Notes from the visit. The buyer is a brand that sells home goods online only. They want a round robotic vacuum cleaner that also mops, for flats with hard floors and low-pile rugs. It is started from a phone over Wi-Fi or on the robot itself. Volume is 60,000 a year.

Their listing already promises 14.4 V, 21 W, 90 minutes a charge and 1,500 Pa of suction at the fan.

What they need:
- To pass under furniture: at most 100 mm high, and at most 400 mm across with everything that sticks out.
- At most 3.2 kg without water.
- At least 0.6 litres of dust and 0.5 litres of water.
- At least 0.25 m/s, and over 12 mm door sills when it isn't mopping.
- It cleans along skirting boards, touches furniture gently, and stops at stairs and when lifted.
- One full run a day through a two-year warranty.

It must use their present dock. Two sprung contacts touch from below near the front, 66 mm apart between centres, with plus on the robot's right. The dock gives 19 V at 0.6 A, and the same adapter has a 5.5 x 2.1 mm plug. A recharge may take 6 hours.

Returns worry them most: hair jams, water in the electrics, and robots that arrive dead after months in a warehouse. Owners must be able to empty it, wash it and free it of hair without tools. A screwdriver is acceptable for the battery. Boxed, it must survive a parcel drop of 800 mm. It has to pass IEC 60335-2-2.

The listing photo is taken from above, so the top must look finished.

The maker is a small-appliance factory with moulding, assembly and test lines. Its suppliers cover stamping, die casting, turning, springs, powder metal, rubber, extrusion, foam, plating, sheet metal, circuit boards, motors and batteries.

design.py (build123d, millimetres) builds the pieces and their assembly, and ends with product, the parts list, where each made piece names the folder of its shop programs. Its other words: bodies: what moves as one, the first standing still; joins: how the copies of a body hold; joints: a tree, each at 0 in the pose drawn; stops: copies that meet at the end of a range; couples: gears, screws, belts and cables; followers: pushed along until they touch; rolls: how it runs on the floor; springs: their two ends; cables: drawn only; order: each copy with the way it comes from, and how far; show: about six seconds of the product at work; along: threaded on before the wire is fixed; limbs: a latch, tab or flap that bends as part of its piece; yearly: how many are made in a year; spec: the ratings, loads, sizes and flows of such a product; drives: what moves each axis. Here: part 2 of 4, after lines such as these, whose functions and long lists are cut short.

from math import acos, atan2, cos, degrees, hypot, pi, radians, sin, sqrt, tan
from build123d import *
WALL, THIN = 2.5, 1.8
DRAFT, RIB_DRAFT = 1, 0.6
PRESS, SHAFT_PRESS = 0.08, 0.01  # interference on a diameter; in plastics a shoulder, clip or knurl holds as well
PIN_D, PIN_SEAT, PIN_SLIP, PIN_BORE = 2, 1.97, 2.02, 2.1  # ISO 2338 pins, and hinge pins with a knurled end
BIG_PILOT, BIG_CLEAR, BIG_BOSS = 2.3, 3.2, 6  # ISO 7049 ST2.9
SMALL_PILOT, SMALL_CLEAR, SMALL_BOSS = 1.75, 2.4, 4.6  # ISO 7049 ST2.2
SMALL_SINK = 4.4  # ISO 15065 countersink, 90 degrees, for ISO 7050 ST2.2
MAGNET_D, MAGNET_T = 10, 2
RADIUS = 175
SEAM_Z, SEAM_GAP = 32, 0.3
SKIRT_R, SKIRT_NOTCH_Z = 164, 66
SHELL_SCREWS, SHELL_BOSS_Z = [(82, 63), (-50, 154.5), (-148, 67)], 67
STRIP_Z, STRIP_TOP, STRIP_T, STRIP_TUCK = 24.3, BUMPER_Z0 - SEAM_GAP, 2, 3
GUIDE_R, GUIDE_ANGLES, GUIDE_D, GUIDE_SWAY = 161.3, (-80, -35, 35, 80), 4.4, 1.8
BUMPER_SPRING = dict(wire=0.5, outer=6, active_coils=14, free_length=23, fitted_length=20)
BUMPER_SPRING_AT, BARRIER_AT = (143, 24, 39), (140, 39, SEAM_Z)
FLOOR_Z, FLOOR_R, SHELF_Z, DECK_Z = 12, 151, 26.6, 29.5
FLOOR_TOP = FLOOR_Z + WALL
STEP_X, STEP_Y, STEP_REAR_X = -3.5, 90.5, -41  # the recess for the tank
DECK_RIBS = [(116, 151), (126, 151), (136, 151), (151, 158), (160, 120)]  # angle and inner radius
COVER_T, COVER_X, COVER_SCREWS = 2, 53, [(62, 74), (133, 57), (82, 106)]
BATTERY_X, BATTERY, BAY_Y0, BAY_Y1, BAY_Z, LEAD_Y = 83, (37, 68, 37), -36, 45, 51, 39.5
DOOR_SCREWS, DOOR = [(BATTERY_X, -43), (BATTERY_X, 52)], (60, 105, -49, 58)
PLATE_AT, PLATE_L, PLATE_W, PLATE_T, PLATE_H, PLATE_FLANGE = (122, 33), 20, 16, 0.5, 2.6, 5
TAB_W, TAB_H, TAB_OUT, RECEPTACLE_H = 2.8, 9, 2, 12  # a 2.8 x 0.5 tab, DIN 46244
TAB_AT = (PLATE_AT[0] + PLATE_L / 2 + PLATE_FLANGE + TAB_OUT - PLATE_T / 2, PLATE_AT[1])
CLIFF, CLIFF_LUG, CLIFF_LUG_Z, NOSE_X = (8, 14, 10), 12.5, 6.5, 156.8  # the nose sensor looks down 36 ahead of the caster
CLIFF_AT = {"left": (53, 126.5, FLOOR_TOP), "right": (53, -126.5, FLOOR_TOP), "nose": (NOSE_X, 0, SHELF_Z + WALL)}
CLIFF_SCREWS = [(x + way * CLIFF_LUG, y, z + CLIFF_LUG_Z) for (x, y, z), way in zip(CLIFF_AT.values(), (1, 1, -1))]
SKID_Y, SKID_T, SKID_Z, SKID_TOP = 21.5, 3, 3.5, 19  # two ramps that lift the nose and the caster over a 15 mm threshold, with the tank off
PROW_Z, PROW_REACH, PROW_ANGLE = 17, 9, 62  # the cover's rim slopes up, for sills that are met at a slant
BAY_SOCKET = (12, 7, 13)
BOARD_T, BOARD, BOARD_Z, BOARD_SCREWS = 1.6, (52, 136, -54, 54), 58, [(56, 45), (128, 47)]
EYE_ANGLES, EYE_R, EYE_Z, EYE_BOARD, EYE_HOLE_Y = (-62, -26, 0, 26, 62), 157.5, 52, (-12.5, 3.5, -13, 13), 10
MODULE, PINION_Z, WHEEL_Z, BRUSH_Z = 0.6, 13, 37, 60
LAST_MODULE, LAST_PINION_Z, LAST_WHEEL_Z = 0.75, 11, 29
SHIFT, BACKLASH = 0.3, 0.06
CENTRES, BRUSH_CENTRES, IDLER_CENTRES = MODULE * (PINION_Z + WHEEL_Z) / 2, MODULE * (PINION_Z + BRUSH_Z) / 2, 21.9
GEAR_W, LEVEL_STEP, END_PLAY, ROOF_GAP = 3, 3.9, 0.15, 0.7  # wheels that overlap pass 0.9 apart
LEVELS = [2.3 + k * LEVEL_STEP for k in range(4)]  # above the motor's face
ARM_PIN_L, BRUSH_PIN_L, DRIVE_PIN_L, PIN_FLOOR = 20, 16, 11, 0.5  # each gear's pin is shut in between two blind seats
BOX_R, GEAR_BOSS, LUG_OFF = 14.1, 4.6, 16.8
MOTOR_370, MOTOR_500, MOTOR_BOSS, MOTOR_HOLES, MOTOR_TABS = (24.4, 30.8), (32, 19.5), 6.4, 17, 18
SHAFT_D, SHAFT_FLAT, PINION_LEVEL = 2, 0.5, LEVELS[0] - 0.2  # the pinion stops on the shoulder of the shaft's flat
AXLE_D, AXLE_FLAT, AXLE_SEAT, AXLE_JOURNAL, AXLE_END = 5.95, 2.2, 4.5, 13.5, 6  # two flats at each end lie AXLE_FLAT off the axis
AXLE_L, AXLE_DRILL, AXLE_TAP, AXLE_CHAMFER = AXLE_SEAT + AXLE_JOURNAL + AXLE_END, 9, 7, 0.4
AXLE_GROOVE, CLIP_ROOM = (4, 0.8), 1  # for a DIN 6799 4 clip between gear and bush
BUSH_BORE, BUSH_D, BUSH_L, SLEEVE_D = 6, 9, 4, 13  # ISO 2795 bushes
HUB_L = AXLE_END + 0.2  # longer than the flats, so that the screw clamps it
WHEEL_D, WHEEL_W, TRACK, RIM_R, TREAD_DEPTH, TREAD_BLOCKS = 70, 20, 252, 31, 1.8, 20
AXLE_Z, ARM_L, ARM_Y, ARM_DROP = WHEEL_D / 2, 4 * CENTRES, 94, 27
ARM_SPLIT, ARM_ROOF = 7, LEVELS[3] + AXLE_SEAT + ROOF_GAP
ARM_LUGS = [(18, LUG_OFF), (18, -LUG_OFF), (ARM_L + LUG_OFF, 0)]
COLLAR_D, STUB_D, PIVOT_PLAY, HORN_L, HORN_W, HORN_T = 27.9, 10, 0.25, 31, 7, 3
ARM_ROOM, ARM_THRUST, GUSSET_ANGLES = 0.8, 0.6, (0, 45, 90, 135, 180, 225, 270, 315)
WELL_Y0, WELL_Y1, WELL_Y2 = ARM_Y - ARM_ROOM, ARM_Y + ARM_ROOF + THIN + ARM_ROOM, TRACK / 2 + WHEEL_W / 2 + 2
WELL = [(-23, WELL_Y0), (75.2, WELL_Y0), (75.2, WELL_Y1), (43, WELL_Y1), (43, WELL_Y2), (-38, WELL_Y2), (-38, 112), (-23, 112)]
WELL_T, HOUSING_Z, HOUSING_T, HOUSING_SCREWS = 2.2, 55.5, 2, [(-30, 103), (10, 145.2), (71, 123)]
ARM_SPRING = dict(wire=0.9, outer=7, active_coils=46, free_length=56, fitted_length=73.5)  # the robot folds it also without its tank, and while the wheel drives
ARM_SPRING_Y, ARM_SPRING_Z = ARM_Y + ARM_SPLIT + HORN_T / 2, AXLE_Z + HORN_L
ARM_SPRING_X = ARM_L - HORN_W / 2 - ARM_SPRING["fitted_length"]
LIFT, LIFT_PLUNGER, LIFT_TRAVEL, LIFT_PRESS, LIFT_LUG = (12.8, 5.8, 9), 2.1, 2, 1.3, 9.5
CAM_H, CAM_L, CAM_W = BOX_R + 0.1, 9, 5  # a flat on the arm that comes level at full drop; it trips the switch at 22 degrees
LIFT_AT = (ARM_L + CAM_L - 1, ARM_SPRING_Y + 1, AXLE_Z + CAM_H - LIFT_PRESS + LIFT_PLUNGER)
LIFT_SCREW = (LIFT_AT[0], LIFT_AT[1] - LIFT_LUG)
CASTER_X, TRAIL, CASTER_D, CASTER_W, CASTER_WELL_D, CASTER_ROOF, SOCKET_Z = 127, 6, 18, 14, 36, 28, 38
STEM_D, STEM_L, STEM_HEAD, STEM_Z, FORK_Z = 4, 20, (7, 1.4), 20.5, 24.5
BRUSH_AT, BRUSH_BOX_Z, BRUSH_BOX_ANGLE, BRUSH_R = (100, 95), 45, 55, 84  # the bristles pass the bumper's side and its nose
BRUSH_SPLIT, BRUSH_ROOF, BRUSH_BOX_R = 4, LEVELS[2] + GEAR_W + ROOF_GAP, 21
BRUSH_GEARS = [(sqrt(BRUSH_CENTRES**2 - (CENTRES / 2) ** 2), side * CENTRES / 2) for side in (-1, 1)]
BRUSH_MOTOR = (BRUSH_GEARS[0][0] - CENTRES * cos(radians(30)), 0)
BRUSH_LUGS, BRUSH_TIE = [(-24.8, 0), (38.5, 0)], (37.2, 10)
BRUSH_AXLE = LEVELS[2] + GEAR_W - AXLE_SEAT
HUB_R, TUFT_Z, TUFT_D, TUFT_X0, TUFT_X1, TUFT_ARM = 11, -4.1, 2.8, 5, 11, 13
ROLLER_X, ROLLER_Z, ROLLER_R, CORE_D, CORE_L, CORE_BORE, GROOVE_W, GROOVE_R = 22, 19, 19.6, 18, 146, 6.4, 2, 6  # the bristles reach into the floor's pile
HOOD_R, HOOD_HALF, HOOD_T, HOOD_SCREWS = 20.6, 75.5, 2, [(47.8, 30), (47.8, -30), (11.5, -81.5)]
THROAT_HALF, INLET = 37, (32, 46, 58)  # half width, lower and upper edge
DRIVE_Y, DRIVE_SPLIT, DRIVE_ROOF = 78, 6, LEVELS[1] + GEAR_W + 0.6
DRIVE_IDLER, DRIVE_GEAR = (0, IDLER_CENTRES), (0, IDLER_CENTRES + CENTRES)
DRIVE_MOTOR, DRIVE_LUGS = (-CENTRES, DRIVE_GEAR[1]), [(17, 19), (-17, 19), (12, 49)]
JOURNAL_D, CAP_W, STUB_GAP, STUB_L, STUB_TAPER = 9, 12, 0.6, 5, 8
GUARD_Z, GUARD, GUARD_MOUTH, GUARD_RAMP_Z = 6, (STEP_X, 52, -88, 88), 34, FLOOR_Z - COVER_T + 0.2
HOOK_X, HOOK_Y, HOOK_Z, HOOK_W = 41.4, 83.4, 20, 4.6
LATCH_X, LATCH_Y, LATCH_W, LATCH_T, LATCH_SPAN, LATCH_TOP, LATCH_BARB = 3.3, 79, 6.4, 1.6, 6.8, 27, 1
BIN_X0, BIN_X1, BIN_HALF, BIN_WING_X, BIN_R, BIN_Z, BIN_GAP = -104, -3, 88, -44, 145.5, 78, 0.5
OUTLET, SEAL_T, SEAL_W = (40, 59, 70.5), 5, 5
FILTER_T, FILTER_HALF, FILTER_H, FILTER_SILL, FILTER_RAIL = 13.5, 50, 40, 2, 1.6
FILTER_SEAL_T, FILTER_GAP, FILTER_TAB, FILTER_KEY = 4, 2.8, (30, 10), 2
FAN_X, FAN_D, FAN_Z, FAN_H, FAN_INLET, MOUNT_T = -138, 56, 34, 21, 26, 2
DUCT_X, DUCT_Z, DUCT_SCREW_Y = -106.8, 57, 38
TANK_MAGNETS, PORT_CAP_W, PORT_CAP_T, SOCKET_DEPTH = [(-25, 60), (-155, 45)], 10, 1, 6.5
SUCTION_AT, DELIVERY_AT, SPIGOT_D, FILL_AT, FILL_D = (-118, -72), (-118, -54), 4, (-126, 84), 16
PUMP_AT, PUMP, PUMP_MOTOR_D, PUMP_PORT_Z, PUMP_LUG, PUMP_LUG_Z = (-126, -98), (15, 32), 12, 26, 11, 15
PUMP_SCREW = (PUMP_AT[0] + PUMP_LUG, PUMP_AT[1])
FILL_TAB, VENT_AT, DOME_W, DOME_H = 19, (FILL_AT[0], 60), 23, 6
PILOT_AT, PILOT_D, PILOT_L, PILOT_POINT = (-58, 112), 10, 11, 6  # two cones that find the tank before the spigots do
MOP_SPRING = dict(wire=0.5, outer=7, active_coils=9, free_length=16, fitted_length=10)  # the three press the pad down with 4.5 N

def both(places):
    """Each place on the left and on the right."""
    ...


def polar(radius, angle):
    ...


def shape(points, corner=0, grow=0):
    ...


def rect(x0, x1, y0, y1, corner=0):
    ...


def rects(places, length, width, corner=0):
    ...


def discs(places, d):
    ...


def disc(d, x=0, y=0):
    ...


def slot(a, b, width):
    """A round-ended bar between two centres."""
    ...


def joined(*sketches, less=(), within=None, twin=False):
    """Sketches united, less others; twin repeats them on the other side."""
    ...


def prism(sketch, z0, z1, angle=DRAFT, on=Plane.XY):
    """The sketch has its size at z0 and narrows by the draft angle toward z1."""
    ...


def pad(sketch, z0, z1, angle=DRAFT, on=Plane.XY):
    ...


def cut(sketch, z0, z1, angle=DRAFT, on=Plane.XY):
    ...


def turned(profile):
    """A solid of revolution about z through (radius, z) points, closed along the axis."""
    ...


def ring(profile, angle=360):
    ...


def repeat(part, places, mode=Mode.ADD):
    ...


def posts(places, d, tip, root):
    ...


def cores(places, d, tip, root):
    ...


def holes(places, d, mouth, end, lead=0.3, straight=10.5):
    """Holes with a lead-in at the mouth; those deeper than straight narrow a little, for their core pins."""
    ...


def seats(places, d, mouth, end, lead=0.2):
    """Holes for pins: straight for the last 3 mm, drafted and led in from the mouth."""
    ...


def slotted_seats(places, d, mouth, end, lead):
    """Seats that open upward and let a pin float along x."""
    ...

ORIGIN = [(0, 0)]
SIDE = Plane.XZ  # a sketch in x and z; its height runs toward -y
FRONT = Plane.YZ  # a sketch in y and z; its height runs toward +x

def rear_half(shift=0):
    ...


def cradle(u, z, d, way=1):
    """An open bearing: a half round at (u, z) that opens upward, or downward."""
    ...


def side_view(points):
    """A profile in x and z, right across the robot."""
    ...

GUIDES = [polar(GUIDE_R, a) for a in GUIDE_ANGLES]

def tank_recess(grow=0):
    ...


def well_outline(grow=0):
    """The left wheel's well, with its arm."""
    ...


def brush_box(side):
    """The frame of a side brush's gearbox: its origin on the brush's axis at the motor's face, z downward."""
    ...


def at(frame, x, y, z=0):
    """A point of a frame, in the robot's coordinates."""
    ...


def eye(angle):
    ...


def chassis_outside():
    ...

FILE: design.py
def make_chassis():
    brush_lugs = [at(brush_box(side), *lug) for side in (1, -1) for lug in BRUSH_LUGS]
    bay = rect(BATTERY_X - 19.7, BATTERY_X + 19.7, BAY_Y0, BAY_Y1, 3)
    shelf = SHELF_Z + WALL
    with BuildPart() as p:
        add(chassis_outside())
        add(turned([(FLOOR_R - WALL, FLOOR_TOP), (FLOOR_R - 0.4, shelf), (SKIRT_R - WALL, shelf), (SKIRT_R - 2.1, SEAM_Z)]), mode=Mode.SUBTRACT)
        add(turned([(FLOOR_R + 2.2, FLOOR_TOP), (RADIUS - 3, DECK_Z + 0.5), (RADIUS - 2.9, SEAM_Z)]) & prism(rear_half(-WALL), SEAM_Z, FLOOR_Z, RIB_DRAFT), mode=Mode.SUBTRACT)
        # Raised rear deck over the tank, and the wheel wells with their cradles
        add(prism(tank_recess(WALL), FLOOR_Z, SEAM_Z) & chassis_outside())
        pad(joined(well_outline(WELL_T), twin=True), AXLE_Z, FLOOR_Z + 1, -DRAFT)
        pad(rects(both([(STEP_REAR_X + 3, WELL[6][1] - 1)]), 4, 6), SEAM_Z, FLOOR_Z + 1, -DRAFT)
        cut(tank_recess(), FLOOR_Z, DECK_Z)
        cut(joined(well_outline(), twin=True), AXLE_Z, FLOOR_Z, RIB_DRAFT)
        for side in (1, -1):
            cut(cradle(ARM_L, AXLE_Z, COLLAR_D + PIVOT_PLAY), -side * (ARM_Y - 4), -side * ARM_Y, 0, SIDE)
            cut(cradle(ARM_L, AXLE_Z, STUB_D + PIVOT_PLAY), -side * (WELL_Y1 - 1), -side * (WELL_Y1 + 3.5), 0, SIDE)
        # Battery bay and caster well
        pad(joined(rect(BATTERY_X - 21.7, BATTERY_X + 21.7, BAY_Y0 - 2, BAY_Y1 + 2, 5)), FLOOR_Z + 1, BAY_Z + WALL)
        cut(bay, FLOOR_Z, BAY_Z)
        cut(rects([(BATTERY_X, LEAD_Y)], *BAY_SOCKET[:2]), BAY_Z, BAY_Z + WALL, 0)
        pad(disc(CASTER_WELL_D + 4, CASTER_X), FLOOR_Z + 1, CASTER_ROOF + WALL)
        cut(disc(CASTER_WELL_D, CASTER_X), FLOOR_Z, CASTER_ROOF)
        posts([(CASTER_X, 0)], STEM_D + 4, SOCKET_Z, CASTER_ROOF)
        holes([(CASTER_X, 0)], STEM_D + 0.15, CASTER_ROOF, SOCKET_Z)
        # Roller opening, with room for its gearbox and idler cap, and catches for the guard
        cut(joined(rects([(ROLLER_X, 0)], 2 * HOOD_R, 2 * HOOD_HALF), rect(ROLLER_X - BOX_R - 0.5, ROLLER_X + BOX_R + 0.5, 0, STEP_Y - 0.3), rect(ROLLER_X - CAP_W / 2 - 0.4, ROLLER_X + CAP_W / 2 + 0.4, -HOOD_HALF - 8, 0)), FLOOR_Z, FLOOR_TOP, 0)
        pad(rects(both([(HOOK_X, HOOK_Y + 1.05)]), HOOK_W - 0.2, 1.8), HOOK_Z, FLOOR_TOP, -RIB_DRAFT)
        cut(rects(both([(HOOK_X, HOOK_Y - 1.8)]), HOOK_W + 0.4, 3.8), FLOOR_Z, FLOOR_TOP + 0.01, 0)
        cut(joined(rect(LATCH_X - LATCH_W / 2 - 0.3, ROLLER_X - BOX_R - 0.4, LATCH_Y - 0.5, LATCH_Y + LATCH_SPAN + 0.2), twin=True), FLOOR_Z, FLOOR_TOP, 0)
        holes(HOOD_SCREWS, SMALL_CLEAR, FLOOR_Z, FLOOR_TOP, (SMALL_SINK - SMALL_CLEAR) / 2)  # countersunk, so that the guard seats over flush heads
        # Hollow pillars for the top shell and the main board
        for places, root in ((both(SHELL_SCREWS[:1]), FLOOR_Z), (both(SHELL_SCREWS[1:]), DECK_Z)):
            posts(places, 10.4, SHELL_BOSS_Z, root + 1)
            cores(places, 7, SHELL_BOSS_Z - WALL, root)
        holes(both(SHELL_SCREWS), BIG_CLEAR, SHELL_BOSS_Z, SHELL_BOSS_Z - WALL, 0)
        posts(both(BOARD_SCREWS), 6, BOARD_Z, FLOOR_TOP)
        holes(both(BOARD_SCREWS), SMALL_PILOT, BOARD_Z, BOARD_Z - 7)
        # Bosses for the modules and covers
        for places, tip, root in ((both(HOUSING_SCREWS), AXLE_Z, FLOOR_TOP), (brush_lugs, BRUSH_BOX_Z - BRUSH_SPLIT - 2, FLOOR_TOP), (both([(FAN_X, DUCT_SCREW_Y)]), DUCT_Z, SEAM_Z)):
            posts(places, BIG_BOSS - 0.2, tip, root)
            holes(places, BIG_PILOT, tip, tip - 9, straight=3)
            cores(places, 3, tip - 11, root - WALL)
        posts(both(COVER_SCREWS) + DOOR_SCREWS, BIG_BOSS - 0.2, FLOOR_Z + 9, FLOOR_TOP)
        holes(both(COVER_SCREWS) + DOOR_SCREWS, BIG_PILOT, FLOOR_Z, FLOOR_Z + 9)
        # Bumper: guide posts, spring seats, light barriers
        posts(GUIDES, GUIDE_D - 0.05, STRIP_Z - 0.2, SHELF_Z)
        posts(GUIDES, GUIDE_D, SEAM_Z, shelf)
        holes(GUIDES, SMALL_PILOT, STRIP_Z - 0.2, SEAM_Z)
        x, y, z = BUMPER_SPRING_AT
        pad(joined(rect(x - 1.8, x + 2.5, y - 4.8, y + 4.8), less=[rect(x, x + 3, y - 3.4, y + 3.4)], twin=True), z + 3.5, FLOOR_TOP, -RIB_DRAFT)
        posts(both([BARRIER_AT]), SMALL_BOSS, BARRIER_AT[2], FLOOR_TOP)
        holes(both([BARRIER_AT]), SMALL_PILOT, BARRIER_AT[2], BARRIER_AT[2] - 7)
        # Posts for the infrared boards: one takes a screw, the other has a peg
        screws, pegs = ([at(eye(a), 0, side * EYE_HOLE_Y) for a in EYE_ANGLES] for side in (1, -1))
        posts(screws, SMALL_BOSS - 0.2, EYE_Z, shelf)
        holes(screws, SMALL_PILOT, EYE_Z, EYE_Z - 7, straight=3)
        posts(pegs, 3.4, EYE_Z, shelf)
        repeat(turned([(1.1, EYE_Z), (1.1, EYE_Z + 2), (0.7, EYE_Z + 2.6)]), pegs)
        # Cliff sensors, side brushes and the charging plates' tabs
        for (x, y, z), (sx, sy, tip) in zip(CLIFF_AT.values(), CLIFF_SCREWS):
            pad(rects([(x, y)], CLIFF[0] + 2.6, CLIFF[1] + 2.6, 1), z, z + 2.9)
            cut(rects([(x, y)], CLIFF[0] + 0.3, CLIFF[1] + 0.3), z, z + 3, 0)
            cut(rects([(x, y)], CLIFF[0] - 3, CLIFF[1] - 3), z - WALL, z, 0)
            posts([(sx, sy)], SMALL_BOSS, tip, z)
            holes([(sx, sy)], SMALL_PILOT, tip, z)
        posts([PUMP_SCREW], SMALL_BOSS, SEAM_Z + PUMP_LUG_Z, SEAM_Z)
        holes([PUMP_SCREW], SMALL_PILOT, SEAM_Z + PUMP_LUG_Z, SEAM_Z + PUMP_LUG_Z - 6.5)
        cut(joined(discs(both([BRUSH_AT]), 11.6), rects(both([TAB_AT]), 1.5, TAB_W + 1)), FLOOR_Z, FLOOR_TOP, 0)
        cut(rects(both([(TAB_AT[0] - 0.5, TAB_AT[1])]), 2.5, TAB_W + 1), FLOOR_Z, FLOOR_Z + 0.8, 0)
        # Rear deck: lip for the top shell, seats of fan, pump and magnets, water spigots
        repeat(ring([(RADIUS - 4.5, SEAM_Z), (RADIUS - 2.7, SEAM_Z), (RADIUS - 2.9, SEAM_Z + 2.5), (RADIUS - 4.3, SEAM_Z + 2.5)], 54), [Rot(Z=113), Rot(Z=193)])
        for place, d in (((FAN_X, 0), FAN_D + 2 * MOUNT_T - PRESS), (PUMP_AT, PUMP_MOTOR_D + 0.3)):
            pad(disc(d + 3, *place), SEAM_Z, SEAM_Z + 2.9)
            holes([place], d, SEAM_Z + 2.9, SEAM_Z)
        holes(both(TANK_MAGNETS), MAGNET_D + 0.1, DECK_Z, DECK_Z + MAGNET_T)
        # A shut dome over the tank's plug and vent keeps water from the electrics
        dome = lambda grow: slot(FILL_AT, (FILL_AT[0], VENT_AT[1] + 7), DOME_W + 2 * grow)
        pad(dome(2), SEAM_Z, DECK_Z + DOME_H + 2)
        cut(dome(0), DECK_Z, DECK_Z + DOME_H)
        tip = DECK_Z - PILOT_L
        repeat(turned([(1.5, tip), (PILOT_D / 2 - 0.1, tip + PILOT_POINT), (PILOT_D / 2, DECK_Z)]), both([PILOT_AT]))
        repeat(turned([(0.6, tip + 2), (PILOT_D / 2 - 1.9, tip + PILOT_POINT + 0.5), (PILOT_D / 2 - 1.8, SEAM_Z)]), both([PILOT_AT]), Mode.SUBTRACT)
        repeat(turned([(1.5, DECK_Z - 4.5), (SPIGOT_D / 2, DECK_Z - 4), (SPIGOT_D / 2, SEAM_Z), (1.6, SEAM_Z), (1.55, SEAM_Z + 5), (1.3, SEAM_Z + 6)]), [SUCTION_AT, DELIVERY_AT])
        holes([SUCTION_AT, DELIVERY_AT], 1.5, DECK_Z - 4.5, SEAM_Z + 6, 0)
        # Ribs on the floor and on the rear deck
        across = rects(both([(BATTERY_X - 24.5, 20), (BATTERY_X + 24.5, 20)]), 7.4, 1.3), rects(both([(108, 42)]), 1.3, 43), rects(both([(54.5, 46)]), 1.3, 83)
        pad(joined(*across, rects([(54.5, 0)], 1.3, 10)), FLOOR_TOP + 7, FLOOR_TOP, -RIB_DRAFT)
        cores(both(BOARD_SCREWS), 3.2, BOARD_Z - 7, FLOOR_Z)
        for angle, inner in DECK_RIBS:
            repeat(prism(rect(inner, RADIUS - 6, -0.6, 0.6), SEAM_Z + 12, SEAM_Z, -RIB_DRAFT), [Rot(Z=angle), Rot(Z=-angle)])
    return p.part


def countersinks(places):
    """For ISO 7050 ST2.9 screws through a cover under the floor."""
    low = FLOOR_Z - COVER_T
    repeat(turned([(2.85, low), (2.85, low + 0.1), (BIG_CLEAR / 2, low + 1.35), (BIG_CLEAR / 2, FLOOR_Z)]), places, Mode.SUBTRACT)


def skid_plan():
    return joined(rect(CASTER_X - 20, FLOOR_R + 9, SKID_Y - SKID_T / 2, SKID_Y + SKID_T / 2), twin=True)


def prow(under=False):
    """The cover's sloping rim, left and right of the nose sensor; or the wedge of air under it."""
    low, r = FLOOR_Z - COVER_T, FLOOR_R - 0.8
    foot, tip = (r, low), (r + PROW_REACH, PROW_Z - 0.6)
    rim = [(r - 2.6, low), foot, tip, (r + PROW_REACH, PROW_Z), (r + PROW_REACH - 2.2, PROW_Z), (r, FLOOR_Z), (r - 2.6, FLOOR_Z)]
    plan = shape([(0, SKID_Y), (2 * RADIUS, SKID_Y), polar(2 * RADIUS, PROW_ANGLE), polar(FLOOR_R - 30, PROW_ANGLE)])
    return ring([foot, (tip[0], low), tip] if under else rim) & prism(joined(plan, twin=True), low, PROW_Z, -DRAFT)


def skid_noses():
    return prism(skid_plan(), FLOOR_Z, SKID_TOP + 1)


def make_bottom_cover():
    low = FLOOR_Z - COVER_T
    skid = [(CASTER_X - 17, FLOOR_Z), (CASTER_X - 17, low), (CASTER_X - 7, SKID_Z), (CASTER_X + 1, SKID_Z), (FLOOR_R - 1, low - 1.5), (FLOOR_R + 10, SKID_TOP - 1),
            (FLOOR_R + 10, SKID_TOP), (FLOOR_R, SKID_TOP), (FLOOR_R - 0.8, FLOOR_Z)]
    with BuildPart() as p:
        pad(joined(rect(COVER_X, RADIUS, -STEP_Y + 1, STEP_Y - 1), rect(COVER_X + 13, RADIUS, -RADIUS, RADIUS), within=disc(2 * FLOOR_R - 2.4)), FLOOR_Z, low)
        add(prow())
        cut(discs(GUIDES[1:3], 9.6), PROW_Z, low, 0)  # the way up for two guide washers
        openings = rect(*DOOR, 4), disc(CASTER_WELL_D + 0.4, CASTER_X), discs(both([BRUSH_AT]), 2 * HUB_R + 1), discs(both(SHELL_SCREWS[:1]), 7)
        cut(joined(*openings, rects(both([PLATE_AT]), PLATE_L + 0.7, PLATE_W + 0.4)), low, FLOOR_Z, 0)
        seats_of_plates = rects(both([PLATE_AT]), PLATE_L + 2 * PLATE_FLANGE + 0.3, PLATE_W + 0.4), rects(both([(TAB_AT[0] - 1, TAB_AT[1])]), 3, TAB_W + 0.6)
        cut(joined(*seats_of_plates), FLOOR_Z - PLATE_T - 0.05, FLOOR_Z, 0)
        add((prism(skid_plan(), FLOOR_Z, SKID_Z) + skid_noses()) & side_view(skid))
        countersinks(both(COVER_SCREWS))
    return p.part


def make_battery_door():
    x0, x1, y0, y1 = DOOR
    with BuildPart() as p:
        pad(rect(x0 + 0.3, x1 - 0.3, y0 + 0.3, y1 - 0.3, 3.7), FLOOR_Z, FLOOR_Z - COVER_T)
        pad(rects([(BATTERY_X, y) for y in (-BATTERY[1] / 2 - 0.9, BATTERY[1] / 2 + 0.9)], 24, 1.4), FLOOR_Z, FLOOR_Z + 6)
        countersinks(DOOR_SCREWS)
    return p.part


def make_battery_pad():
    with BuildPart() as p:
        pad(rects(ORIGIN, 32, 60, 3), 0, 3, 0)
    return p.part


def make_charging_plate():
    """A hat of strip: its face on z = 0, its flanges along y; one ends in an upright tab for a receptacle."""
    half, rise = PLATE_L / 2, PLATE_H - PLATE_T
    with BuildPart() as p:
        with BuildSketch(FRONT) as s:
            with BuildLine():
                right = [(half, 0), (half, rise), (half + PLATE_FLANGE, rise), (half + PLATE_FLANGE, PLATE_H), (half - PLATE_T, PLATE_H), (half - PLATE_T, PLATE_T)]
                Polyline(*right, *[(-y, z) for y, z in reversed(right)], close=True)
            make_face()
            for (y, z), radius in zip(right, (2 * PLATE_T, PLATE_T, 0, 0, 2 * PLATE_T, PLATE_T)):
                if radius:
                    fillet([v for v in s.vertices() if abs(abs(v.X) - y) < 1e-6 and abs(v.Y - z) < 1e-6], radius)
        extrude(amount=PLATE_W / 2, both=True)
        end = half + PLATE_FLANGE + TAB_OUT
        with BuildSketch(FRONT) as s:
            add(shape([(half + PLATE_FLANGE, rise), (end, rise), (end, PLATE_H + TAB_H), (end - PLATE_T, PLATE_H + TAB_H), (end - PLATE_T, PLATE_H), (half + PLATE_FLANGE, PLATE_H)]))
            fillet(s.vertices().sort_by_distance((end, rise))[0], 2 * PLATE_T)
            fillet(s.vertices().sort_by_distance((end - PLATE_T, PLATE_H))[0], PLATE_T)
        extrude(amount=TAB_W / 2, both=True)
    return p.part


def keyhole():
    """The roller's pin snaps in from below, and pulls out for cleaning."""
    axle = CASTER_D / 2
    throat = [(0.8, 0), (0.8, -1.1), (1.5, -3.6)]
    return joined(disc(PIN_SEAT, -TRAIL, axle), shape([(way * x - TRAIL, axle + z) for way in (1, -1) for x, z in throat[::way]]))


def make_caster_fork():
    """On the swivel's axis; the roller trails toward -x."""
    d, axle = CASTER_WELL_D - 2, CASTER_D / 2
    with BuildPart() as p:
        add(turned([(d / 2, FLOOR_Z + 1), (d / 2 - 0.3, FORK_Z + 0.8), (d / 2 - 1.5, FORK_Z + 2)]))
        cut(disc(d - 3), FLOOR_Z + 1, FORK_Z)
        posts(ORIGIN, 8, CASTER_ROOF, FORK_Z + 2)
        cheek = joined(disc(7, -TRAIL, axle), shape([(-TRAIL - 3.5, axle), (-TRAIL + 3.5, axle), (1, FORK_Z), (-TRAIL - 4, FORK_Z)]))
        add(prism(cheek, -20, 20, 0, SIDE) & prism(rects(both([(-TRAIL, CASTER_W / 2 + 1.45)]), 30, 2.1), axle - 4, FORK_Z, -RIB_DRAFT))
        posts(ORIGIN, 7.8, STEM_Z, FORK_Z)
        holes(ORIGIN, STEM_D - PRESS, STEM_Z, CASTER_ROOF)
        cut(keyhole(), -20, 20, 0, SIDE)
    return p.part


def make_caster_roller():
    half, r = CASTER_W / 2, CASTER_D / 2
    with BuildPart() as p:
        with BuildSketch(Plane.XZ):
            with BuildLine():
                ThreePointArc((r - 1.4, -half), (r, 0), (r - 1.4, half))
                Polyline((r - 1.4, half), (r - 3, half), (r - 3.1, 1.2), (2.9, 1.2), (2.8, half), (PIN_BORE / 2 + 0.2, half), (PIN_BORE / 2 + 0.03, 0),
                         (PIN_BORE / 2 + 0.2, -half), (2.8, -half), (2.9, -1.2), (r - 3.1, -1.2), (r - 3, -half), (r - 1.4, -half))
            make_face()
        revolve(axis=Axis.Z)
    return p.part


STEM_GROOVE, STEM_CLIP = SOCKET_Z - STEM_Z + 0.1, (3.2, 0.65)  # for a DIN 6799 3.2 clip


def stem_profile():
    r, (head, high) = STEM_D / 2, STEM_HEAD
    return [(head / 2 - 0.4, -high), (head / 2, 0.4 - high), (head / 2, 0), (r, 0), (r, STEM_L - 0.4), (r - 0.4, STEM_L)]


def make_caster_stem():
    with BuildPart() as p:
        add(turned(stem_profile()))
        cut(joined(disc(STEM_D + 1), less=[disc(STEM_CLIP[0])]), STEM_GROOVE, STEM_GROOVE + STEM_CLIP[1], 0)
    return p.part


# ---------------------------------------------------------------- gears and axles


def teeth(module, count, shift):
    """Involute teeth of 20 degrees; the first points along x."""
    pitch, slope = module * count / 2, radians(20)
    base, tip, root = pitch * cos(slope), pitch + module * (1 + shift), pitch - module * (1.25 - shift)
    involute = lambda a: tan(a) - a
    half = lambda r: degrees((pi / 2 + 2 * shift * tan(slope) - BACKLASH / module) / count + involute(slope) - involute(acos(base / max(r, base))))
    foot = max(root, base)
    edges = []
    for k in range(count):
        mid = 360 * k / count
        point = lambda r, side: polar(r, mid + side * half(r))
        for side in (-1, 1):
            edges.append(Edge.make_three_point_arc(point(foot, side), point((foot + tip) / 2, side), point(tip, side)))
            if foot > root:
                edges.append(Edge.make_line(point(root, side), point(foot, side)))
        edges.append(Edge.make_line(point(tip, -1), point(tip, 1)))
        edges.append(Edge.make_line(point(root, 1), polar(root, mid + 360 / count - half(root))))
    with BuildSketch() as s:
        make_face(edges)
    return s.sketch


def flatted(play):
    """The section of an axle's end."""
    return joined(disc(AXLE_D + play), within=rects(ORIGIN, 2 * AXLE_FLAT + play, 2 * AXLE_D))

def make_pinion():
    with BuildPart() as p:
        pad(teeth(MODULE, PINION_Z, SHIFT), 0, GEAR_W + 0.2, 0)
        cut(joined(disc(SHAFT_D - SHAFT_PRESS), less=[rect(SHAFT_FLAT - SHAFT_PRESS / 2, 2, -2, 2)]), 0, GEAR_W + 0.2, 0)  # on the motor's 2 mm D-shaft
    return p.part


def gear_bore(length):
    """Runs on a pin, and is led in at both ends."""
    r = PIN_BORE / 2 + 0.02
    add(turned([(r + 0.3, 0), (r, 0.3), (r, length - 0.3), (r + 0.3, length)]), mode=Mode.SUBTRACT)


def compound(pinion, length):
    with BuildPart() as p:
        pad(teeth(MODULE, WHEEL_Z, -SHIFT), 0, GEAR_W, 0)
        pad(pinion, GEAR_W, GEAR_W + length, 0)
        add(ring([(5.8, GEAR_W), (6, GEAR_W - 1), (8.2, GEAR_W - 1), (8.4, GEAR_W)]), mode=Mode.SUBTRACT)
        gear_bore(GEAR_W + length)
    return p.part


def make_step_gear():
    return compound(teeth(MODULE, PINION_Z, SHIFT), LEVEL_STEP)


def make_last_step_gear():
    return compound(teeth(LAST_MODULE, LAST_PINION_Z, SHIFT), LEVEL_STEP - GEAR_W + AXLE_SEAT)


def make_axle_gear():
    with BuildPart() as p:
        pad(teeth(LAST_MODULE, LAST_WHEEL_Z, -SHIFT), 0, AXLE_SEAT, 0)
        add(ring([(5, AXLE_SEAT), (5.1, 2), (7.5, 2), (7.6, AXLE_SEAT)]), mode=Mode.SUBTRACT)
        cut(flatted(-PRESS), 0, AXLE_SEAT, 0)
    return p.part


def make_brush_gear():
    low = AXLE_SEAT - GEAR_W
    with BuildPart() as p:
        pad(teeth(MODULE, BRUSH_Z, -SHIFT), low, AXLE_SEAT, 0)
        add(ring([(5, low), (5.1, low + 1), (14.9, low + 1), (15, low)]), mode=Mode.SUBTRACT)
        posts(ORIGIN, 9.6, 0, low + 1)
        cut(flatted(-PRESS), 0, AXLE_SEAT, 0)
    return p.part


def make_idler_gear():
    with BuildPart() as p:
        pad(teeth(MODULE, WHEEL_Z, -SHIFT), 0, GEAR_W, 0)
        add(ring([(3, GEAR_W), (3.2, GEAR_W - 1), (8.2, GEAR_W - 1), (8.4, GEAR_W)]), mode=Mode.SUBTRACT)
        gear_bore(GEAR_W)
    return p.part


CORE_END = CORE_L / 2 - DRIVE_Y  # the roller's driven end, in the frame of its gearbox


def make_roller_gear():
    """With its journals and the square stub that turns the roller; z = 0 is the gearbox's inner face."""
    with BuildPart() as p:
        pad(teeth(MODULE, WHEEL_Z, -SHIFT), LEVELS[1], LEVELS[1] + GEAR_W, 0)
        add(turned([(JOURNAL_D / 2 - 0.1, CORE_END + STUB_GAP), (JOURNAL_D / 2, LEVELS[1])]))
        square = rects(ORIGIN, CORE_BORE - 0.15, CORE_BORE - 0.15, 0.7)
        pad(square, CORE_END + STUB_GAP, CORE_END - 1, 0)
        pad(square, CORE_END - 1, CORE_END - STUB_L, STUB_TAPER)  # the roller tilts 9 degrees on it, and is free at 7.5
        posts(ORIGIN, JOURNAL_D - 1, DRIVE_ROOF + THIN, LEVELS[1] + GEAR_W)
        add(turned([(1.2, CORE_END - STUB_L), (1.3, CORE_END + 1), (2.3, CORE_END + 2), (2.5, DRIVE_ROOF + THIN)]), mode=Mode.SUBTRACT)
    return p.part


def make_axle():
    """The gear's seat at z = 0; an M3 hole in the end that takes the wheel or the brush."""
    r = AXLE_D / 2
    with BuildPart() as p:
        add(turned([(r - AXLE_CHAMFER, 0), (r, AXLE_CHAMFER), (r, AXLE_L - AXLE_CHAMFER), (r - AXLE_CHAMFER, AXLE_L)]))
        for z0, z1 in ((0, AXLE_SEAT), (AXLE_L - AXLE_END, AXLE_L)):
            cut(joined(disc(AXLE_D + 1), less=[rects(ORIGIN, 2 * AXLE_FLAT, 2 * AXLE_D)]), z0, z1, 0)
        cut(joined(disc(AXLE_D + 1), less=[disc(AXLE_GROOVE[0])]), AXLE_SEAT, AXLE_SEAT + AXLE_GROOVE[1], 0)
        add(turned([(1.5, AXLE_L), (1.5, AXLE_L - AXLE_TAP), (1.25, AXLE_L - AXLE_TAP), (1.25, AXLE_L - AXLE_DRILL), (0.01, AXLE_L - AXLE_DRILL - 0.75)]), mode=Mode.SUBTRACT)
    return p.part


def motor_holes(centre, angle):
    """The two M3 holes in a motor's face."""
    return [(centre[0] + x, centre[1] + y) for x, y in (polar(MOTOR_HOLES / 2, angle), polar(-MOTOR_HOLES / 2, angle))]


def motor_plate(outline, split, motor, angle, gears, slots=()):
    """The half of a gearbox that carries the motor, and is led onto the pins last. gears: each one's place and the level of its lower face.
    slots: the width of each seat that is a slot, by its place."""
    with BuildPart() as p:
        pad(outline(0), split, 0)
        cut(outline(-THIN), split, THIN)
        for place, level in gears:
            posts([place], GEAR_BOSS, level - END_PLAY, THIN)
            if place in slots:
                slotted_seats([place], slots[place], level - END_PLAY, PIN_FLOOR, 0.5)
            else:
                seats([place], PIN_SLIP, level - END_PLAY, PIN_FLOOR, 0.5)
        cut(joined(disc(MOTOR_BOSS + 0.1, *motor), discs(motor_holes(motor, angle), 3.2)), 0, THIN, 0)
    return p.part


def gear_cap(outline, split, roof, pin_length, gears):
    """The other half, which holds the pins and is loaded with the gears. gears: each one's place and the level of its upper face."""
    with BuildPart() as p:
        pad(outline(0), split, roof + THIN)
        cut(outline(-THIN), split, roof)
        for place, level in gears:
            posts([place], GEAR_BOSS, level + END_PLAY, roof)
            if pin_length + 2 * PIN_FLOOR > roof + THIN + 0.1:
                posts([place], GEAR_BOSS, pin_length + 2 * PIN_FLOOR, roof + THIN)
            seats([place], PIN_SEAT, level + END_PLAY, PIN_FLOOR + pin_length)
    return p.part


def lugs(outline, places, d, z0, z1, hole):
    """Screw lugs outside a gearbox's wall, from its parting z0."""
    wall = outline(-1)
    bars = [slot(place, tuple(wall.wire().closest_points(Vector(place))[0]), d) for place in places]
    add(prism(joined(*bars), z0, z1) - prism(wall, z0, z1, 0))
    holes(places, hole, z0, z1, 0.2, straight=3)


def sleeve(place, gear_face):
    """A boss for the clip and the two bushes of an axle whose gear ends at gear_face."""
    z0, z1 = gear_face + CLIP_ROOM, gear_face + AXLE_JOURNAL - END_PLAY
    r = (BUSH_D - PRESS) / 2
    posts([place], SLEEVE_D, z1, z0)
    repeat(turned([(r + 0.7, gear_face), (r + 0.7, z0), (r + 0.3, z0), (r, z0 + 1.1), (r, z0 + BUSH_L), (r - 0.8, z0 + BUSH_L), (r - 0.7, z1 - BUSH_L), (r, z1 - BUSH_L), (r, z1 - 1.1), (r + 0.3, z1)]), [place], Mode.SUBTRACT)


# ---------------------------------------------------------------- wheel modules

ARM_GEARS = [((k + 1) * CENTRES, 0) for k in range(3)]
STEP_GEAR_H = GEAR_W + LEVEL_STEP


def arm_frame(side):
    """An arm's frame: its origin on the pivot at the motor's face, x toward the axle, z outward."""
    return Plane((ARM_L, side * ARM_Y, AXLE_Z), x_dir=(-1, 0, 0), z_dir=(0, side, 0)).location


def arm_outline(grow):
    return slot((0, 0), (ARM_L, 0), 2 * (BOX_R + grow))


def make_arm_cover():
    with BuildPart() as p:
        # The pin beside the motor locates the cover, the far one clocks it in a slot, and the middle one has room both ways
        add(motor_plate(arm_outline, ARM_SPLIT, (0, 0), 90, list(zip(ARM_GEARS, LEVELS)), slots={ARM_GEARS[1]: PIN_BORE, ARM_GEARS[2]: PIN_SLIP}))
        lugs(arm_outline, ARM_LUGS, 6.2, ARM_SPLIT, 0.5, SMALL_PILOT)
        posts([(ARM_L + 5.5, 0)], 3, LEVELS[3] - 2 * END_PLAY, THIN)  # keeps the axle's gear on its flat
        add(ring([(MOTOR_370[0] / 2 + 0.15, 0), (COLLAR_D / 2 + 0.02, 0), (COLLAR_D / 2 - 0.03, -4.4), (MOTOR_370[0] / 2 + 0.3, -4.4)]))  # the inner trunnion
        posts([(BOX_R + 4.5, 0)], 3, -ARM_THRUST, 0)  # holds the arm off the well's wall
    return p.part


def make_arm_case_left():
    tops = [LEVELS[0] + STEP_GEAR_H, LEVELS[1] + STEP_GEAR_H, LEVELS[3] + AXLE_SEAT]
    outside = ARM_ROOF + THIN
    with BuildPart() as p:
        add(gear_cap(arm_outline, ARM_SPLIT, ARM_ROOF, ARM_PIN_L, list(zip(ARM_GEARS, tops))))
        lugs(arm_outline, ARM_LUGS, 6.2, ARM_SPLIT, ARM_SPLIT + 2, SMALL_CLEAR)
        sleeve((ARM_L, 0), LEVELS[3] + AXLE_SEAT)
        gusset = prism(rect(SLEEVE_D / 2 - 1, BOX_R - 0.8, -0.8, 0.8), outside, outside + 9, RIB_DRAFT) & turned([(BOX_R, outside), (BOX_R, outside + 1.5), (SLEEVE_D / 2, outside + 9)])
        repeat(gusset, [Pos(ARM_L, 0) * Rot(Z=angle) for angle in GUSSET_ANGLES])  # they carry a foot's load from the sleeve to the case's walls
        posts(ORIGIN, STUB_D - 0.08, outside + 4.2, outside)  # the outer trunnion, with its shoulder
        posts(ORIGIN, STUB_D + 3, outside + ARM_THRUST, outside)
        cores(ORIGIN, STUB_D - 3.8, outside, outside + 4.2)
        # The horn, with an eye for the spring's hook; a web and two ribs spread its pull over the case
        horn = joined(rect(-HORN_W / 2, HORN_W / 2, BOX_R - 1, HORN_L + 3.5, 1), slot((0, HORN_L), (HORN_W / 2 + 2, HORN_L), 4.2), less=[disc(1.6, HORN_W / 2 + 1.6, HORN_L)])
        root = HOUSING_Z - AXLE_Z - 1.2
        web = shape([(-HORN_W / 2, BOX_R - 1), (14, BOX_R - 1), (14, root - 1), (HORN_W / 2, root), (-HORN_W / 2, root)])
        cam = Rot(Z=ARM_DROP) * shape([(0, CAM_H), (-CAM_L, CAM_H), (-CAM_L, 0), (0, 0)])
        pad(joined(cam, less=[arm_outline(-1)]), ARM_SPLIT, ARM_SPLIT + CAM_W, RIB_DRAFT)
        pad(joined(horn, joined(web, less=[arm_outline(-1)])), ARM_SPLIT, ARM_SPLIT + HORN_T, 0)
        pad(rects([(x, (BOX_R - 1 + root) / 2) for x in (-2.6, 2.6)], 1.7, root - BOX_R + 1), ARM_SPLIT + HORN_T, ARM_ROOF + 1)
    return p.part


def make_arm_case_right():
    with BuildPart() as p:
        add(mirror(make_arm_case_left(), Plane.XZ, mode=Mode.PRIVATE))
    return p.part


def housing_room():
    with BuildPart() as p:
        pad(well_outline(), AXLE_Z, HOUSING_Z)
        add(prism(rect(-50, 50, WELL_Y1 - 1.5, WELL_Y2), AXLE_Z, 80) & prism(disc(WHEEL_D + 4, 0, AXLE_Z), -80, -160, 0, SIDE))
    return p.part


def housing_outside():
    with BuildPart() as p:
        pad(well_outline(HOUSING_T), AXLE_Z, HOUSING_Z + HOUSING_T)
        add(prism(rect(-50, 50, WELL_Y1 - 1.5 - HOUSING_T, WELL_Y2 + HOUSING_T), AXLE_Z, 80) & prism(disc(WHEEL_D + 4 + 2 * HOUSING_T, 0, AXLE_Z), -80, -160, 0, SIDE))
    return p.part


def make_wheel_housing_left():
    top = HOUSING_Z + HOUSING_T
    horn_stop = ARM_L - (top - AXLE_Z) * tan(radians(ARM_DROP)) - HORN_W / 2 / cos(radians(ARM_DROP))
    with BuildPart() as p:
        add(housing_outside())
        pad(joined(*[slot(a, b, BIG_BOSS + 0.6) for a, b in zip(HOUSING_SCREWS, [(-24, 103), (10, WELL_Y2 + 1), (69, WELL_Y1 + 1.3)])]), AXLE_Z, AXLE_Z + 2.5)
        add(housing_room(), mode=Mode.SUBTRACT)
        holes(HOUSING_SCREWS, BIG_CLEAR, AXLE_Z, AXLE_Z + 2.5, 0)
        cut(cradle(ARM_L, AXLE_Z, COLLAR_D + PIVOT_PLAY, -1), 4 - ARM_Y, -ARM_Y, 0, SIDE)
        cut(cradle(ARM_L, AXLE_Z, STUB_D + PIVOT_PLAY, -1), 1 - WELL_Y1, -WELL_Y1 - 3.5, 0, SIDE)
        # Two ribs that carry the robot's weight, and the slot whose end stops the horn
        pad(rects([(x, (WELL_Y0 + WELL_Y1) / 2 - 1.5) for x in (2, 9)], 1.6, WELL_Y1 - WELL_Y0 - 1), AXLE_Z + BOX_R, HOUSING_Z, -DRAFT)
        cut(rect(horn_stop, LIFT_AT[0], ARM_SPRING_Y - 2.2, ARM_SPRING_Y + 2.2), HOUSING_Z, top, 0)
        cut(rects([LIFT_AT], LIFT[1] + 0.3, LIFT[0] + 0.3), HOUSING_Z, top, 0)
        posts([LIFT_SCREW], SMALL_BOSS, top - 6, HOUSING_Z)
        holes([LIFT_SCREW], SMALL_PILOT, top, top - 6)
        anchor = [(ARM_SPRING_X - SMALL_BOSS / 2, ARM_SPRING_Y)]
        posts(anchor, SMALL_BOSS - 0.05, ARM_SPRING_Z + 1, top)
        pad(rect(WELL[0][0] - 1, anchor[0][0], ARM_SPRING_Y - 0.9, ARM_SPRING_Y + 0.9), top, ARM_SPRING_Z - 1.5)
        holes(anchor, SMALL_PILOT, ARM_SPRING_Z + 1, top - 0.5, straight=3)
    return p.part


def make_wheel_housing_right():
    with BuildPart() as p:
        add(mirror(make_wheel_housing_left(), Plane.XZ, mode=Mode.PRIVATE))
    return p.part


WHEEL_WEB = ARM_Y + LEVELS[3] + AXLE_SEAT + AXLE_JOURNAL - TRACK / 2  # the web's inner face, from the wheel's middle


def wheel_rim():
    half = WHEEL_W / 2 - 0.5
    return turned([(RIM_R - 0.2, -half), (RIM_R, 0), (RIM_R - 0.2, half)])


def make_wheel():
    """On its axis, z outward from the middle of the tread."""
    half = WHEEL_W / 2 - 0.5
    with BuildPart() as p:
        add(wheel_rim())
        cut(disc(2 * RIM_R - 4), -half, WHEEL_WEB)
        cut(disc(2 * RIM_R - 4), half, WHEEL_WEB + 2)
        posts(ORIGIN, 10.4, WHEEL_WEB + HUB_L, WHEEL_WEB)
        repeat(prism(rect(4.6, RIM_R - 1.4, -0.6, 0.6), WHEEL_WEB + AXLE_END - 0.5, WHEEL_WEB + 1, -RIB_DRAFT), [Rot(Z=a) for a in range(0, 360, 36)])
        cut(flatted(-PRESS / 2), WHEEL_WEB, WHEEL_WEB + HUB_L, 0)
    return p.part


def make_tyre():
    """Two staggered rows of blocks, moulded over the wheel."""
    r, half, step = WHEEL_D / 2, WHEEL_W / 2 - 0.5, 360 / TREAD_BLOCKS
    with BuildPart() as p:
        add(turned([(r - 1.2, -half), (r - 0.15, 1.2 - half), (r, 0), (r - 0.15, half - 1.2), (r - 1.2, half)]))
        for way in (1, -1):
            groove = prism(rect(r - TREAD_DEPTH, r + 1, -2, 2), 0, way * half, -DRAFT)
            repeat(groove, [Rot(Z=step * (k + way / 4 + 0.25)) for k in range(TREAD_BLOCKS)], Mode.SUBTRACT)
        add(wheel_rim(), mode=Mode.SUBTRACT)
    return p.part


def coil(spring):
    with BuildPart() as p:
        pad(joined(disc(spring["outer"]), less=[disc(spring["outer"] - 2 * spring["wire"])]), 0, spring["fitted_length"], 0)
    return p.part


def make_arm_spring():
    return coil(ARM_SPRING)


def make_mop_spring():
    return coil(MOP_SPRING)


def make_bumper_spring():
    return coil(BUMPER_SPRING)


# ---------------------------------------------------------------- side brushes


def brush_outline(grow):
    """Round the brush's gear and the two step gears."""
    (u, v), big, small = BRUSH_GEARS[1], BRUSH_BOX_R + grow, BOX_R + grow
    lean = degrees(atan2(v, u) + acos((BRUSH_BOX_R - BOX_R) / BRUSH_CENTRES))
    a, b = polar(big, lean), (u + polar(small, lean)[0], v + polar(small, lean)[1])
    with BuildSketch() as s:
        with BuildLine():
            ThreePointArc(a, (-big, 0), (a[0], -a[1]))
            Line((u + small, v), (u + small, -v))
            for side in (1, -1):
                Line((a[0], side * a[1]), (b[0], side * b[1]))
                RadiusArc((b[0], side * b[1]), (u + small, side * v), side * small)
        make_face()
    return s.sketch


def make_brush_cover():
    with BuildPart() as p:
        add(motor_plate(brush_outline, BRUSH_SPLIT, BRUSH_MOTOR, 60, list(zip(BRUSH_GEARS, LEVELS))))
        lugs(brush_outline, BRUSH_LUGS, 9, BRUSH_SPLIT, 0, BIG_CLEAR)
        lugs(brush_outline, [BRUSH_TIE], 6.2, BRUSH_SPLIT, -1, SMALL_PILOT)
        posts([(-3.8, 0)], 2.4, BRUSH_AXLE - 2 * END_PLAY, THIN)  # keeps the brush's gear on its flat
    return p.part


def make_brush_case():
    with BuildPart() as p:
        add(gear_cap(brush_outline, BRUSH_SPLIT, BRUSH_ROOF, BRUSH_PIN_L, [(place, level + STEP_GEAR_H) for place, level in zip(BRUSH_GEARS, LEVELS)]))
        lugs(brush_outline, BRUSH_LUGS, 9, BRUSH_SPLIT, BRUSH_SPLIT + 2, BIG_CLEAR)
        lugs(brush_outline, [BRUSH_TIE], 6.2, BRUSH_SPLIT, BRUSH_SPLIT + 2, SMALL_CLEAR)
        sleeve((0, 0), BRUSH_AXLE + AXLE_SEAT)
    return p.part


def make_brush_hub():
    """A smooth saucer that rides up over edges; z = 0 is the axle's end, and the sockets of the two arms lie along x."""
    low, high = TUFT_Z - 2.4, TUFT_Z + 2.4
    with BuildPart() as p:
        add(turned([(5.2, AXLE_END), (5.35, high), (HUB_R - 0.1, high), (HUB_R, TUFT_Z), (HUB_R - 2.4, low)]))
        pad(disc(TUFT_D + 2, 0, TUFT_Z), -TUFT_X1, TUFT_X1, 0, FRONT)
        pockets = joined(disc(2 * HUB_R - 4.4), less=[disc(11.4), rects(ORIGIN, 2 * HUB_R, TUFT_D + 2.4)])
        cut(pockets, high, low + 1.8)
        cores(ORIGIN, 7.4, AXLE_END - HUB_L, low)
        cut(flatted(0.06), AXLE_END - HUB_L, AXLE_END, 0)
        for way in (1, -1):
            cut(disc(TUFT_D + 0.06, 0, TUFT_Z), way * TUFT_X0, way * TUFT_X1, 0, FRONT)
    return p.part


def make_felt_ring():
    with BuildPart() as p:
        pad(joined(disc(18), less=[disc(10.7)]), 0, 3, 0)
    return p.part


# ---------------------------------------------------------------- roller

DRIVE_FRAME = Plane((ROLLER_X, DRIVE_Y, ROLLER_Z), x_dir=(-1, 0, 0), z_dir=(0, 1, 0)).location
THROAT_X = ROLLER_X - HOOD_R - HOOD_T - 0.4


def tunnel(r):
    with BuildSketch() as s:
        with BuildLine():
            a, b = (ROLLER_X + polar(r, 1)[0], ROLLER_Z + polar(r, 1)[1]), (ROLLER_X - polar(r, 1)[0], ROLLER_Z + polar(r, 1)[1])
            ThreePointArc(a, (ROLLER_X, ROLLER_Z + r), b)
            Polyline(b, (b[0] - 0.09, FLOOR_TOP), (a[0] + 0.09, FLOOR_TOP), a)
        make_face()
    return s.sketch


def throat(inset):
    top = INLET[2] + SEAL_W + 0.5 - inset
    side = shape([(-10, FLOOR_TOP), (ROLLER_X + 10 - inset, FLOOR_TOP), (ROLLER_X + 12 - inset, ROLLER_Z + 16 - inset), (8 - inset * 0.4, top), (-10, top)])
    return prism(rect(THROAT_X + inset, 60, inset - THROAT_HALF, THROAT_HALF - inset), FLOOR_TOP, 70) & prism(side, -50, 50, 0, SIDE)


def hood_room():
    with BuildPart() as p:
        add(prism(tunnel(HOOD_R), -100, 100, 0, SIDE) & prism(rect(-20, 70, -HOOD_HALF, HOOD_HALF), FLOOR_TOP, 70, RIB_DRAFT))
        add(throat(HOOD_T))
    return p.part


HOOD_LUGS = [(ROLLER_X - u, ROLLER_Z + v) for u, v in DRIVE_LUGS[:2]]


def hood_outside():
    with BuildPart() as p:
        add(prism(tunnel(HOOD_R + HOOD_T), -DRIVE_Y, 100, 0, SIDE) & prism(rect(-20, 70, -HOOD_HALF - HOOD_T, 100), FLOOR_TOP, 70, RIB_DRAFT))
        add(throat(0))
    return p.part


def make_hood():
    with BuildPart() as p:
        add(hood_outside())
        for x, z in HOOD_LUGS:  # for the gearbox
            add(prism(cradle(x, z, SMALL_BOSS - 0.2, -1), -DRIVE_Y, 0, 0, SIDE) & prism(rect(-20, 70, DRIVE_Y - 7, 100), z - 9, z + 5))
        pad(joined(*[slot(a, b, SMALL_BOSS) for a, b in zip(HOOD_SCREWS, [(46.2, 30), (46.2, -30), (11.5, -79.3)])]), FLOOR_TOP, FLOOR_TOP + 6)
        add(hood_room(), mode=Mode.SUBTRACT)
        holes(HOOD_SCREWS, SMALL_PILOT, FLOOR_TOP, FLOOR_TOP + 6, straight=3)
        cut(discs(HOOD_LUGS, SMALL_PILOT), -DRIVE_Y, 8 - DRIVE_Y, RIB_DRAFT, SIDE)
        cut(cradle(ROLLER_X, ROLLER_Z, JOURNAL_D + 1, -1), 1 - HOOD_HALF, -DRIVE_Y, 0, SIDE)
        cut(rects([(ROLLER_X, -HOOD_HALF)], CAP_W + 0.4, 8), FLOOR_TOP, ROLLER_Z + CAP_W / 2 + 0.1, RIB_DRAFT)
        cut(rect(-INLET[0], INLET[0], INLET[1], INLET[2], 3), THROAT_X - 1, THROAT_X + 4, 0, FRONT)
    return p.part


def drive_outline(grow):
    with BuildSketch() as s:
        add(joined(slot((0, 0), DRIVE_GEAR, 2 * BOX_R), slot(DRIVE_GEAR, DRIVE_MOTOR, 2 * BOX_R)))
        fillet(s.vertices().sort_by_distance((-BOX_R, DRIVE_GEAR[1] - BOX_R))[0], 0.8)
        if grow:
            offset(amount=grow)
        add(rect(-BOX_R, BOX_R, -BOX_R - 1, GUARD_Z - ROLLER_Z - 0.65 * grow), mode=Mode.SUBTRACT)  # flush with the guard
    return s.sketch


def make_drive_case():
    with BuildPart() as p:
        add(motor_plate(drive_outline, DRIVE_SPLIT, DRIVE_MOTOR, 90, [(DRIVE_GEAR, LEVELS[0]), (DRIVE_IDLER, LEVELS[1])]))
        lugs(drive_outline, DRIVE_LUGS[:2], 6.6, DRIVE_SPLIT, 0, SMALL_CLEAR)
        lugs(drive_outline, DRIVE_LUGS[2:], 6.6, DRIVE_SPLIT, 0, SMALL_PILOT)
        posts(ORIGIN, JOURNAL_D + 3.6, LEVELS[1] - END_PLAY, THIN)
        holes(ORIGIN, JOURNAL_D + 0.15, LEVELS[1] - END_PLAY, 0)
    return p.part


def make_drive_cover():
    with BuildPart() as p:
        add(gear_cap(drive_outline, DRIVE_SPLIT, DRIVE_ROOF, DRIVE_PIN_L, [(DRIVE_GEAR, LEVELS[0] + STEP_GEAR_H), (DRIVE_IDLER, LEVELS[1] + GEAR_W)]))
        lugs(drive_outline, DRIVE_LUGS, 6.6, DRIVE_SPLIT, DRIVE_SPLIT + 2, SMALL_CLEAR)
        posts(ORIGIN, JOURNAL_D + 2.6, LEVELS[1] + GEAR_W + END_PLAY, DRIVE_ROOF)
        holes(ORIGIN, JOURNAL_D - 0.8, LEVELS[1] + GEAR_W + END_PLAY, DRIVE_ROOF + THIN)
    return p.part


def core_section():
    """Square bore for the drive; four grooves for bristles and blades."""
    reach = CORE_D / 2 + 1
    grooves = [rects([polar((GROOVE_R + reach) / 2, a) for a in (turn, turn + 180)], *size) for turn, size in ((0, (reach - GROOVE_R, GROOVE_W + 0.06)), (90, (GROOVE_W + 0.06, reach - GROOVE_R)))]
    return joined(disc(CORE_D), less=[rects(ORIGIN, CORE_BORE, CORE_BORE), *grooves])


def make_roller_core():
    with BuildPart() as p:
        pad(core_section(), -CORE_L / 2, CORE_L / 2, 0)
    return p.part


def make_roller_plug():
    """The roller's idle end: a square plug, a hair guard, and a bore for the 3 mm pin."""
    with BuildPart() as p:
        pad(disc(CORE_D + 4), 0, -1.2)
        square = rects(ORIGIN, CORE_BORE - 0.1, CORE_BORE - 0.1, 1)
        pad(square, 0, 3, 0)
        pad(square, 3, 8, 2)
        holes(ORIGIN, 2.96, -1.2, 6.5)
    return p.part


def make_idler_cap():
    """Holds a 683 bearing (7 x 3); z = 0 is the inner face of the hood's end."""
    with BuildPart() as p:
        pad(rects(ORIGIN, CAP_W, CAP_W, 2.5), 0, 6, RIB_DRAFT)
        pad(rect(-CAP_W / 2 - 2, CAP_W / 2 + 2, -CAP_W / 2 + 1.4, CAP_W / 2 + 2, 2), 0, -0.9)
        add(turned([(3.7, -0.9), (3.5 - PRESS / 2, -0.7), (3.5 - PRESS / 2, 2.3), (2.9, 2.3), (2.8, 4.2)]), mode=Mode.SUBTRACT)
    return p.part


def make_blade():
    """A rubber strip with a scalloped edge."""
    half, high = CORE_L / 2 - 1, ROLLER_Z - 0.1 - GROOVE_R
    with BuildPart() as p:
        pad(joined(rect(-half, half, 0, high, 0.5), less=[discs([(18 * k, high + 0.5) for k in range(-3, 4)], 4.5)]), 0, GROOVE_W, 0)
    return p.part


def guard_ramp(lift=0):
    """What lies under the guard's front, which slopes up to the bottom cover at 18 degrees."""
    x0, x1 = ROLLER_X + GUARD_MOUTH / 2, GUARD[1]
    return side_view([(x0, 0), (x0, GUARD_Z + lift), (x1, GUARD_RAMP_Z + lift), (x1, 0)])


def guard_outside():
    with BuildPart() as p:
        pad(rect(*GUARD, 3), FLOOR_Z, GUARD_Z)
        add(guard_ramp(), mode=Mode.SUBTRACT)
    return p.part


def latch_windows():
    """The room under each front hook, down through the guard's floor. Its top is a ramp, so that the guard pulls free once its latches are pressed."""
    ramp = [(HOOK_Y - 0.6, HOOK_Z - 0.6), (HOOK_Y + 1.8, HOOK_Z + 1.42), (HOOK_Y + 1.8, GUARD_Z)]
    under = prism(shape([*ramp, *[(-y, z) for y, z in reversed(ramp)]]), GUARD[0], GUARD[1], 0, FRONT)
    return prism(rects(both([(HOOK_X, HOOK_Y + 0.6)]), HOOK_W, 1.8), GUARD_Z, HOOK_Z + 2, RIB_DRAFT) & under


def latch_part(profile, way):
    """A profile in y and z, as wide as one of the guard's latches."""
    across = prism(shape([(way * (LATCH_Y + y), z) for y, z in profile]), GUARD[0], GUARD[1], 0, FRONT)
    return across & prism(rects([(LATCH_X, 0)], LATCH_W, 200), GUARD_Z, LATCH_TOP, RIB_DRAFT)

def make_guard():
    x0, x1, y0, y1 = GUARD
    top = GUARD_Z + 2
    with BuildPart() as p:
        add(guard_outside())
        add(prism(rect(x0 + THIN, x1 - THIN, y0 + THIN, y1 - THIN, 1.2), FLOOR_Z, top) - guard_ramp(2), mode=Mode.SUBTRACT)
        cut(rects([(ROLLER_X, 0)], GUARD_MOUTH, 2 * HOOD_HALF - 1, 2), GUARD_Z, top, 0)
        cut(rect(ROLLER_X - BOX_R - 0.5, ROLLER_X + BOX_R + 0.5, DRIVE_Y - 0.4, 100), FLOOR_Z, GUARD_Z, RIB_DRAFT)
        cut(joined(rect(x0 - 1, ROLLER_X - BOX_R, LATCH_Y + LATCH_T, 100), twin=True), FLOOR_Z, GUARD_Z, RIB_DRAFT)
        pad(rects([(ROLLER_X, -HOOD_HALF - 3.5)], 8, 1.6), ROLLER_Z - CAP_W / 2, top, -DRAFT)  # holds the idler cap up
        # Two hooks in front; behind, two U-shaped latches with square barbs, whose free ends are pressed by finger and thumb
        hook = [(-2.1, top), (0.9, top), (0.9, HOOK_Z + 1), (-0.5, HOOK_Z + 3.4), (-1.85, HOOK_Z + 3.4)]
        t, out, barb = LATCH_T, LATCH_SPAN, FLOOR_TOP + 0.1
        latch = [(-0.1, top), (t - 0.1, top), (t + 0.1, LATCH_TOP - t), (out - t - 0.1, LATCH_TOP - t), (out - t + 0.1, GUARD_Z), (out - 0.1, GUARD_Z), (out, barb),
                 (out + LATCH_BARB, barb), (out + LATCH_BARB, barb + 0.5), (out, barb + 3.5), (out - 0.1, LATCH_TOP - 1), (out - 1, LATCH_TOP), (1, LATCH_TOP), (0.1, LATCH_TOP - 1)]
        for way in (1, -1):
            add(prism(shape([(way * (HOOK_Y + y), z) for y, z in hook]), x0, x1, 0, FRONT) & prism(rects([(HOOK_X, 0)], HOOK_W, 200), GUARD_Z, HOOK_Z + 4, RIB_DRAFT))
            add(latch_part(latch, way))
        add(latch_windows(), mode=Mode.SUBTRACT)
    return p.part


def make_scraper():
    with BuildPart() as p:
        pad(rects(ORIGIN, 2 * HOOD_HALF, 2 * GUARD_Z - 0.6, 1), 0, 1, 0)
    return p.part


def window_seal(half, z0, z1, thickness=SEAL_T):
    with BuildPart() as p:
        pad(joined(rects(ORIGIN, 2 * (half + SEAL_W), z1 - z0 + 2 * SEAL_W, 3), less=[rects(ORIGIN, 2 * half, z1 - z0, 3)]), 0, thickness, 0)
    return p.part


def make_throat_seal():
    return window_seal(*INLET)


def make_duct_seal():
    return window_seal(*OUTLET)


def make_filter_seal():
    return window_seal(FILTER_HALF - SEAL_W, SEAL_W, FILTER_H - SEAL_W, FILTER_SEAL_T)


# ---------------------------------------------------------------- bin, duct and fan mount

BIN_TOP, BIN_FLOOR = BIN_Z + 2, SEAM_Z + THIN
BIN_FRONT, BIN_REAR = BIN_X1 - BIN_GAP, BIN_X0 + BIN_GAP
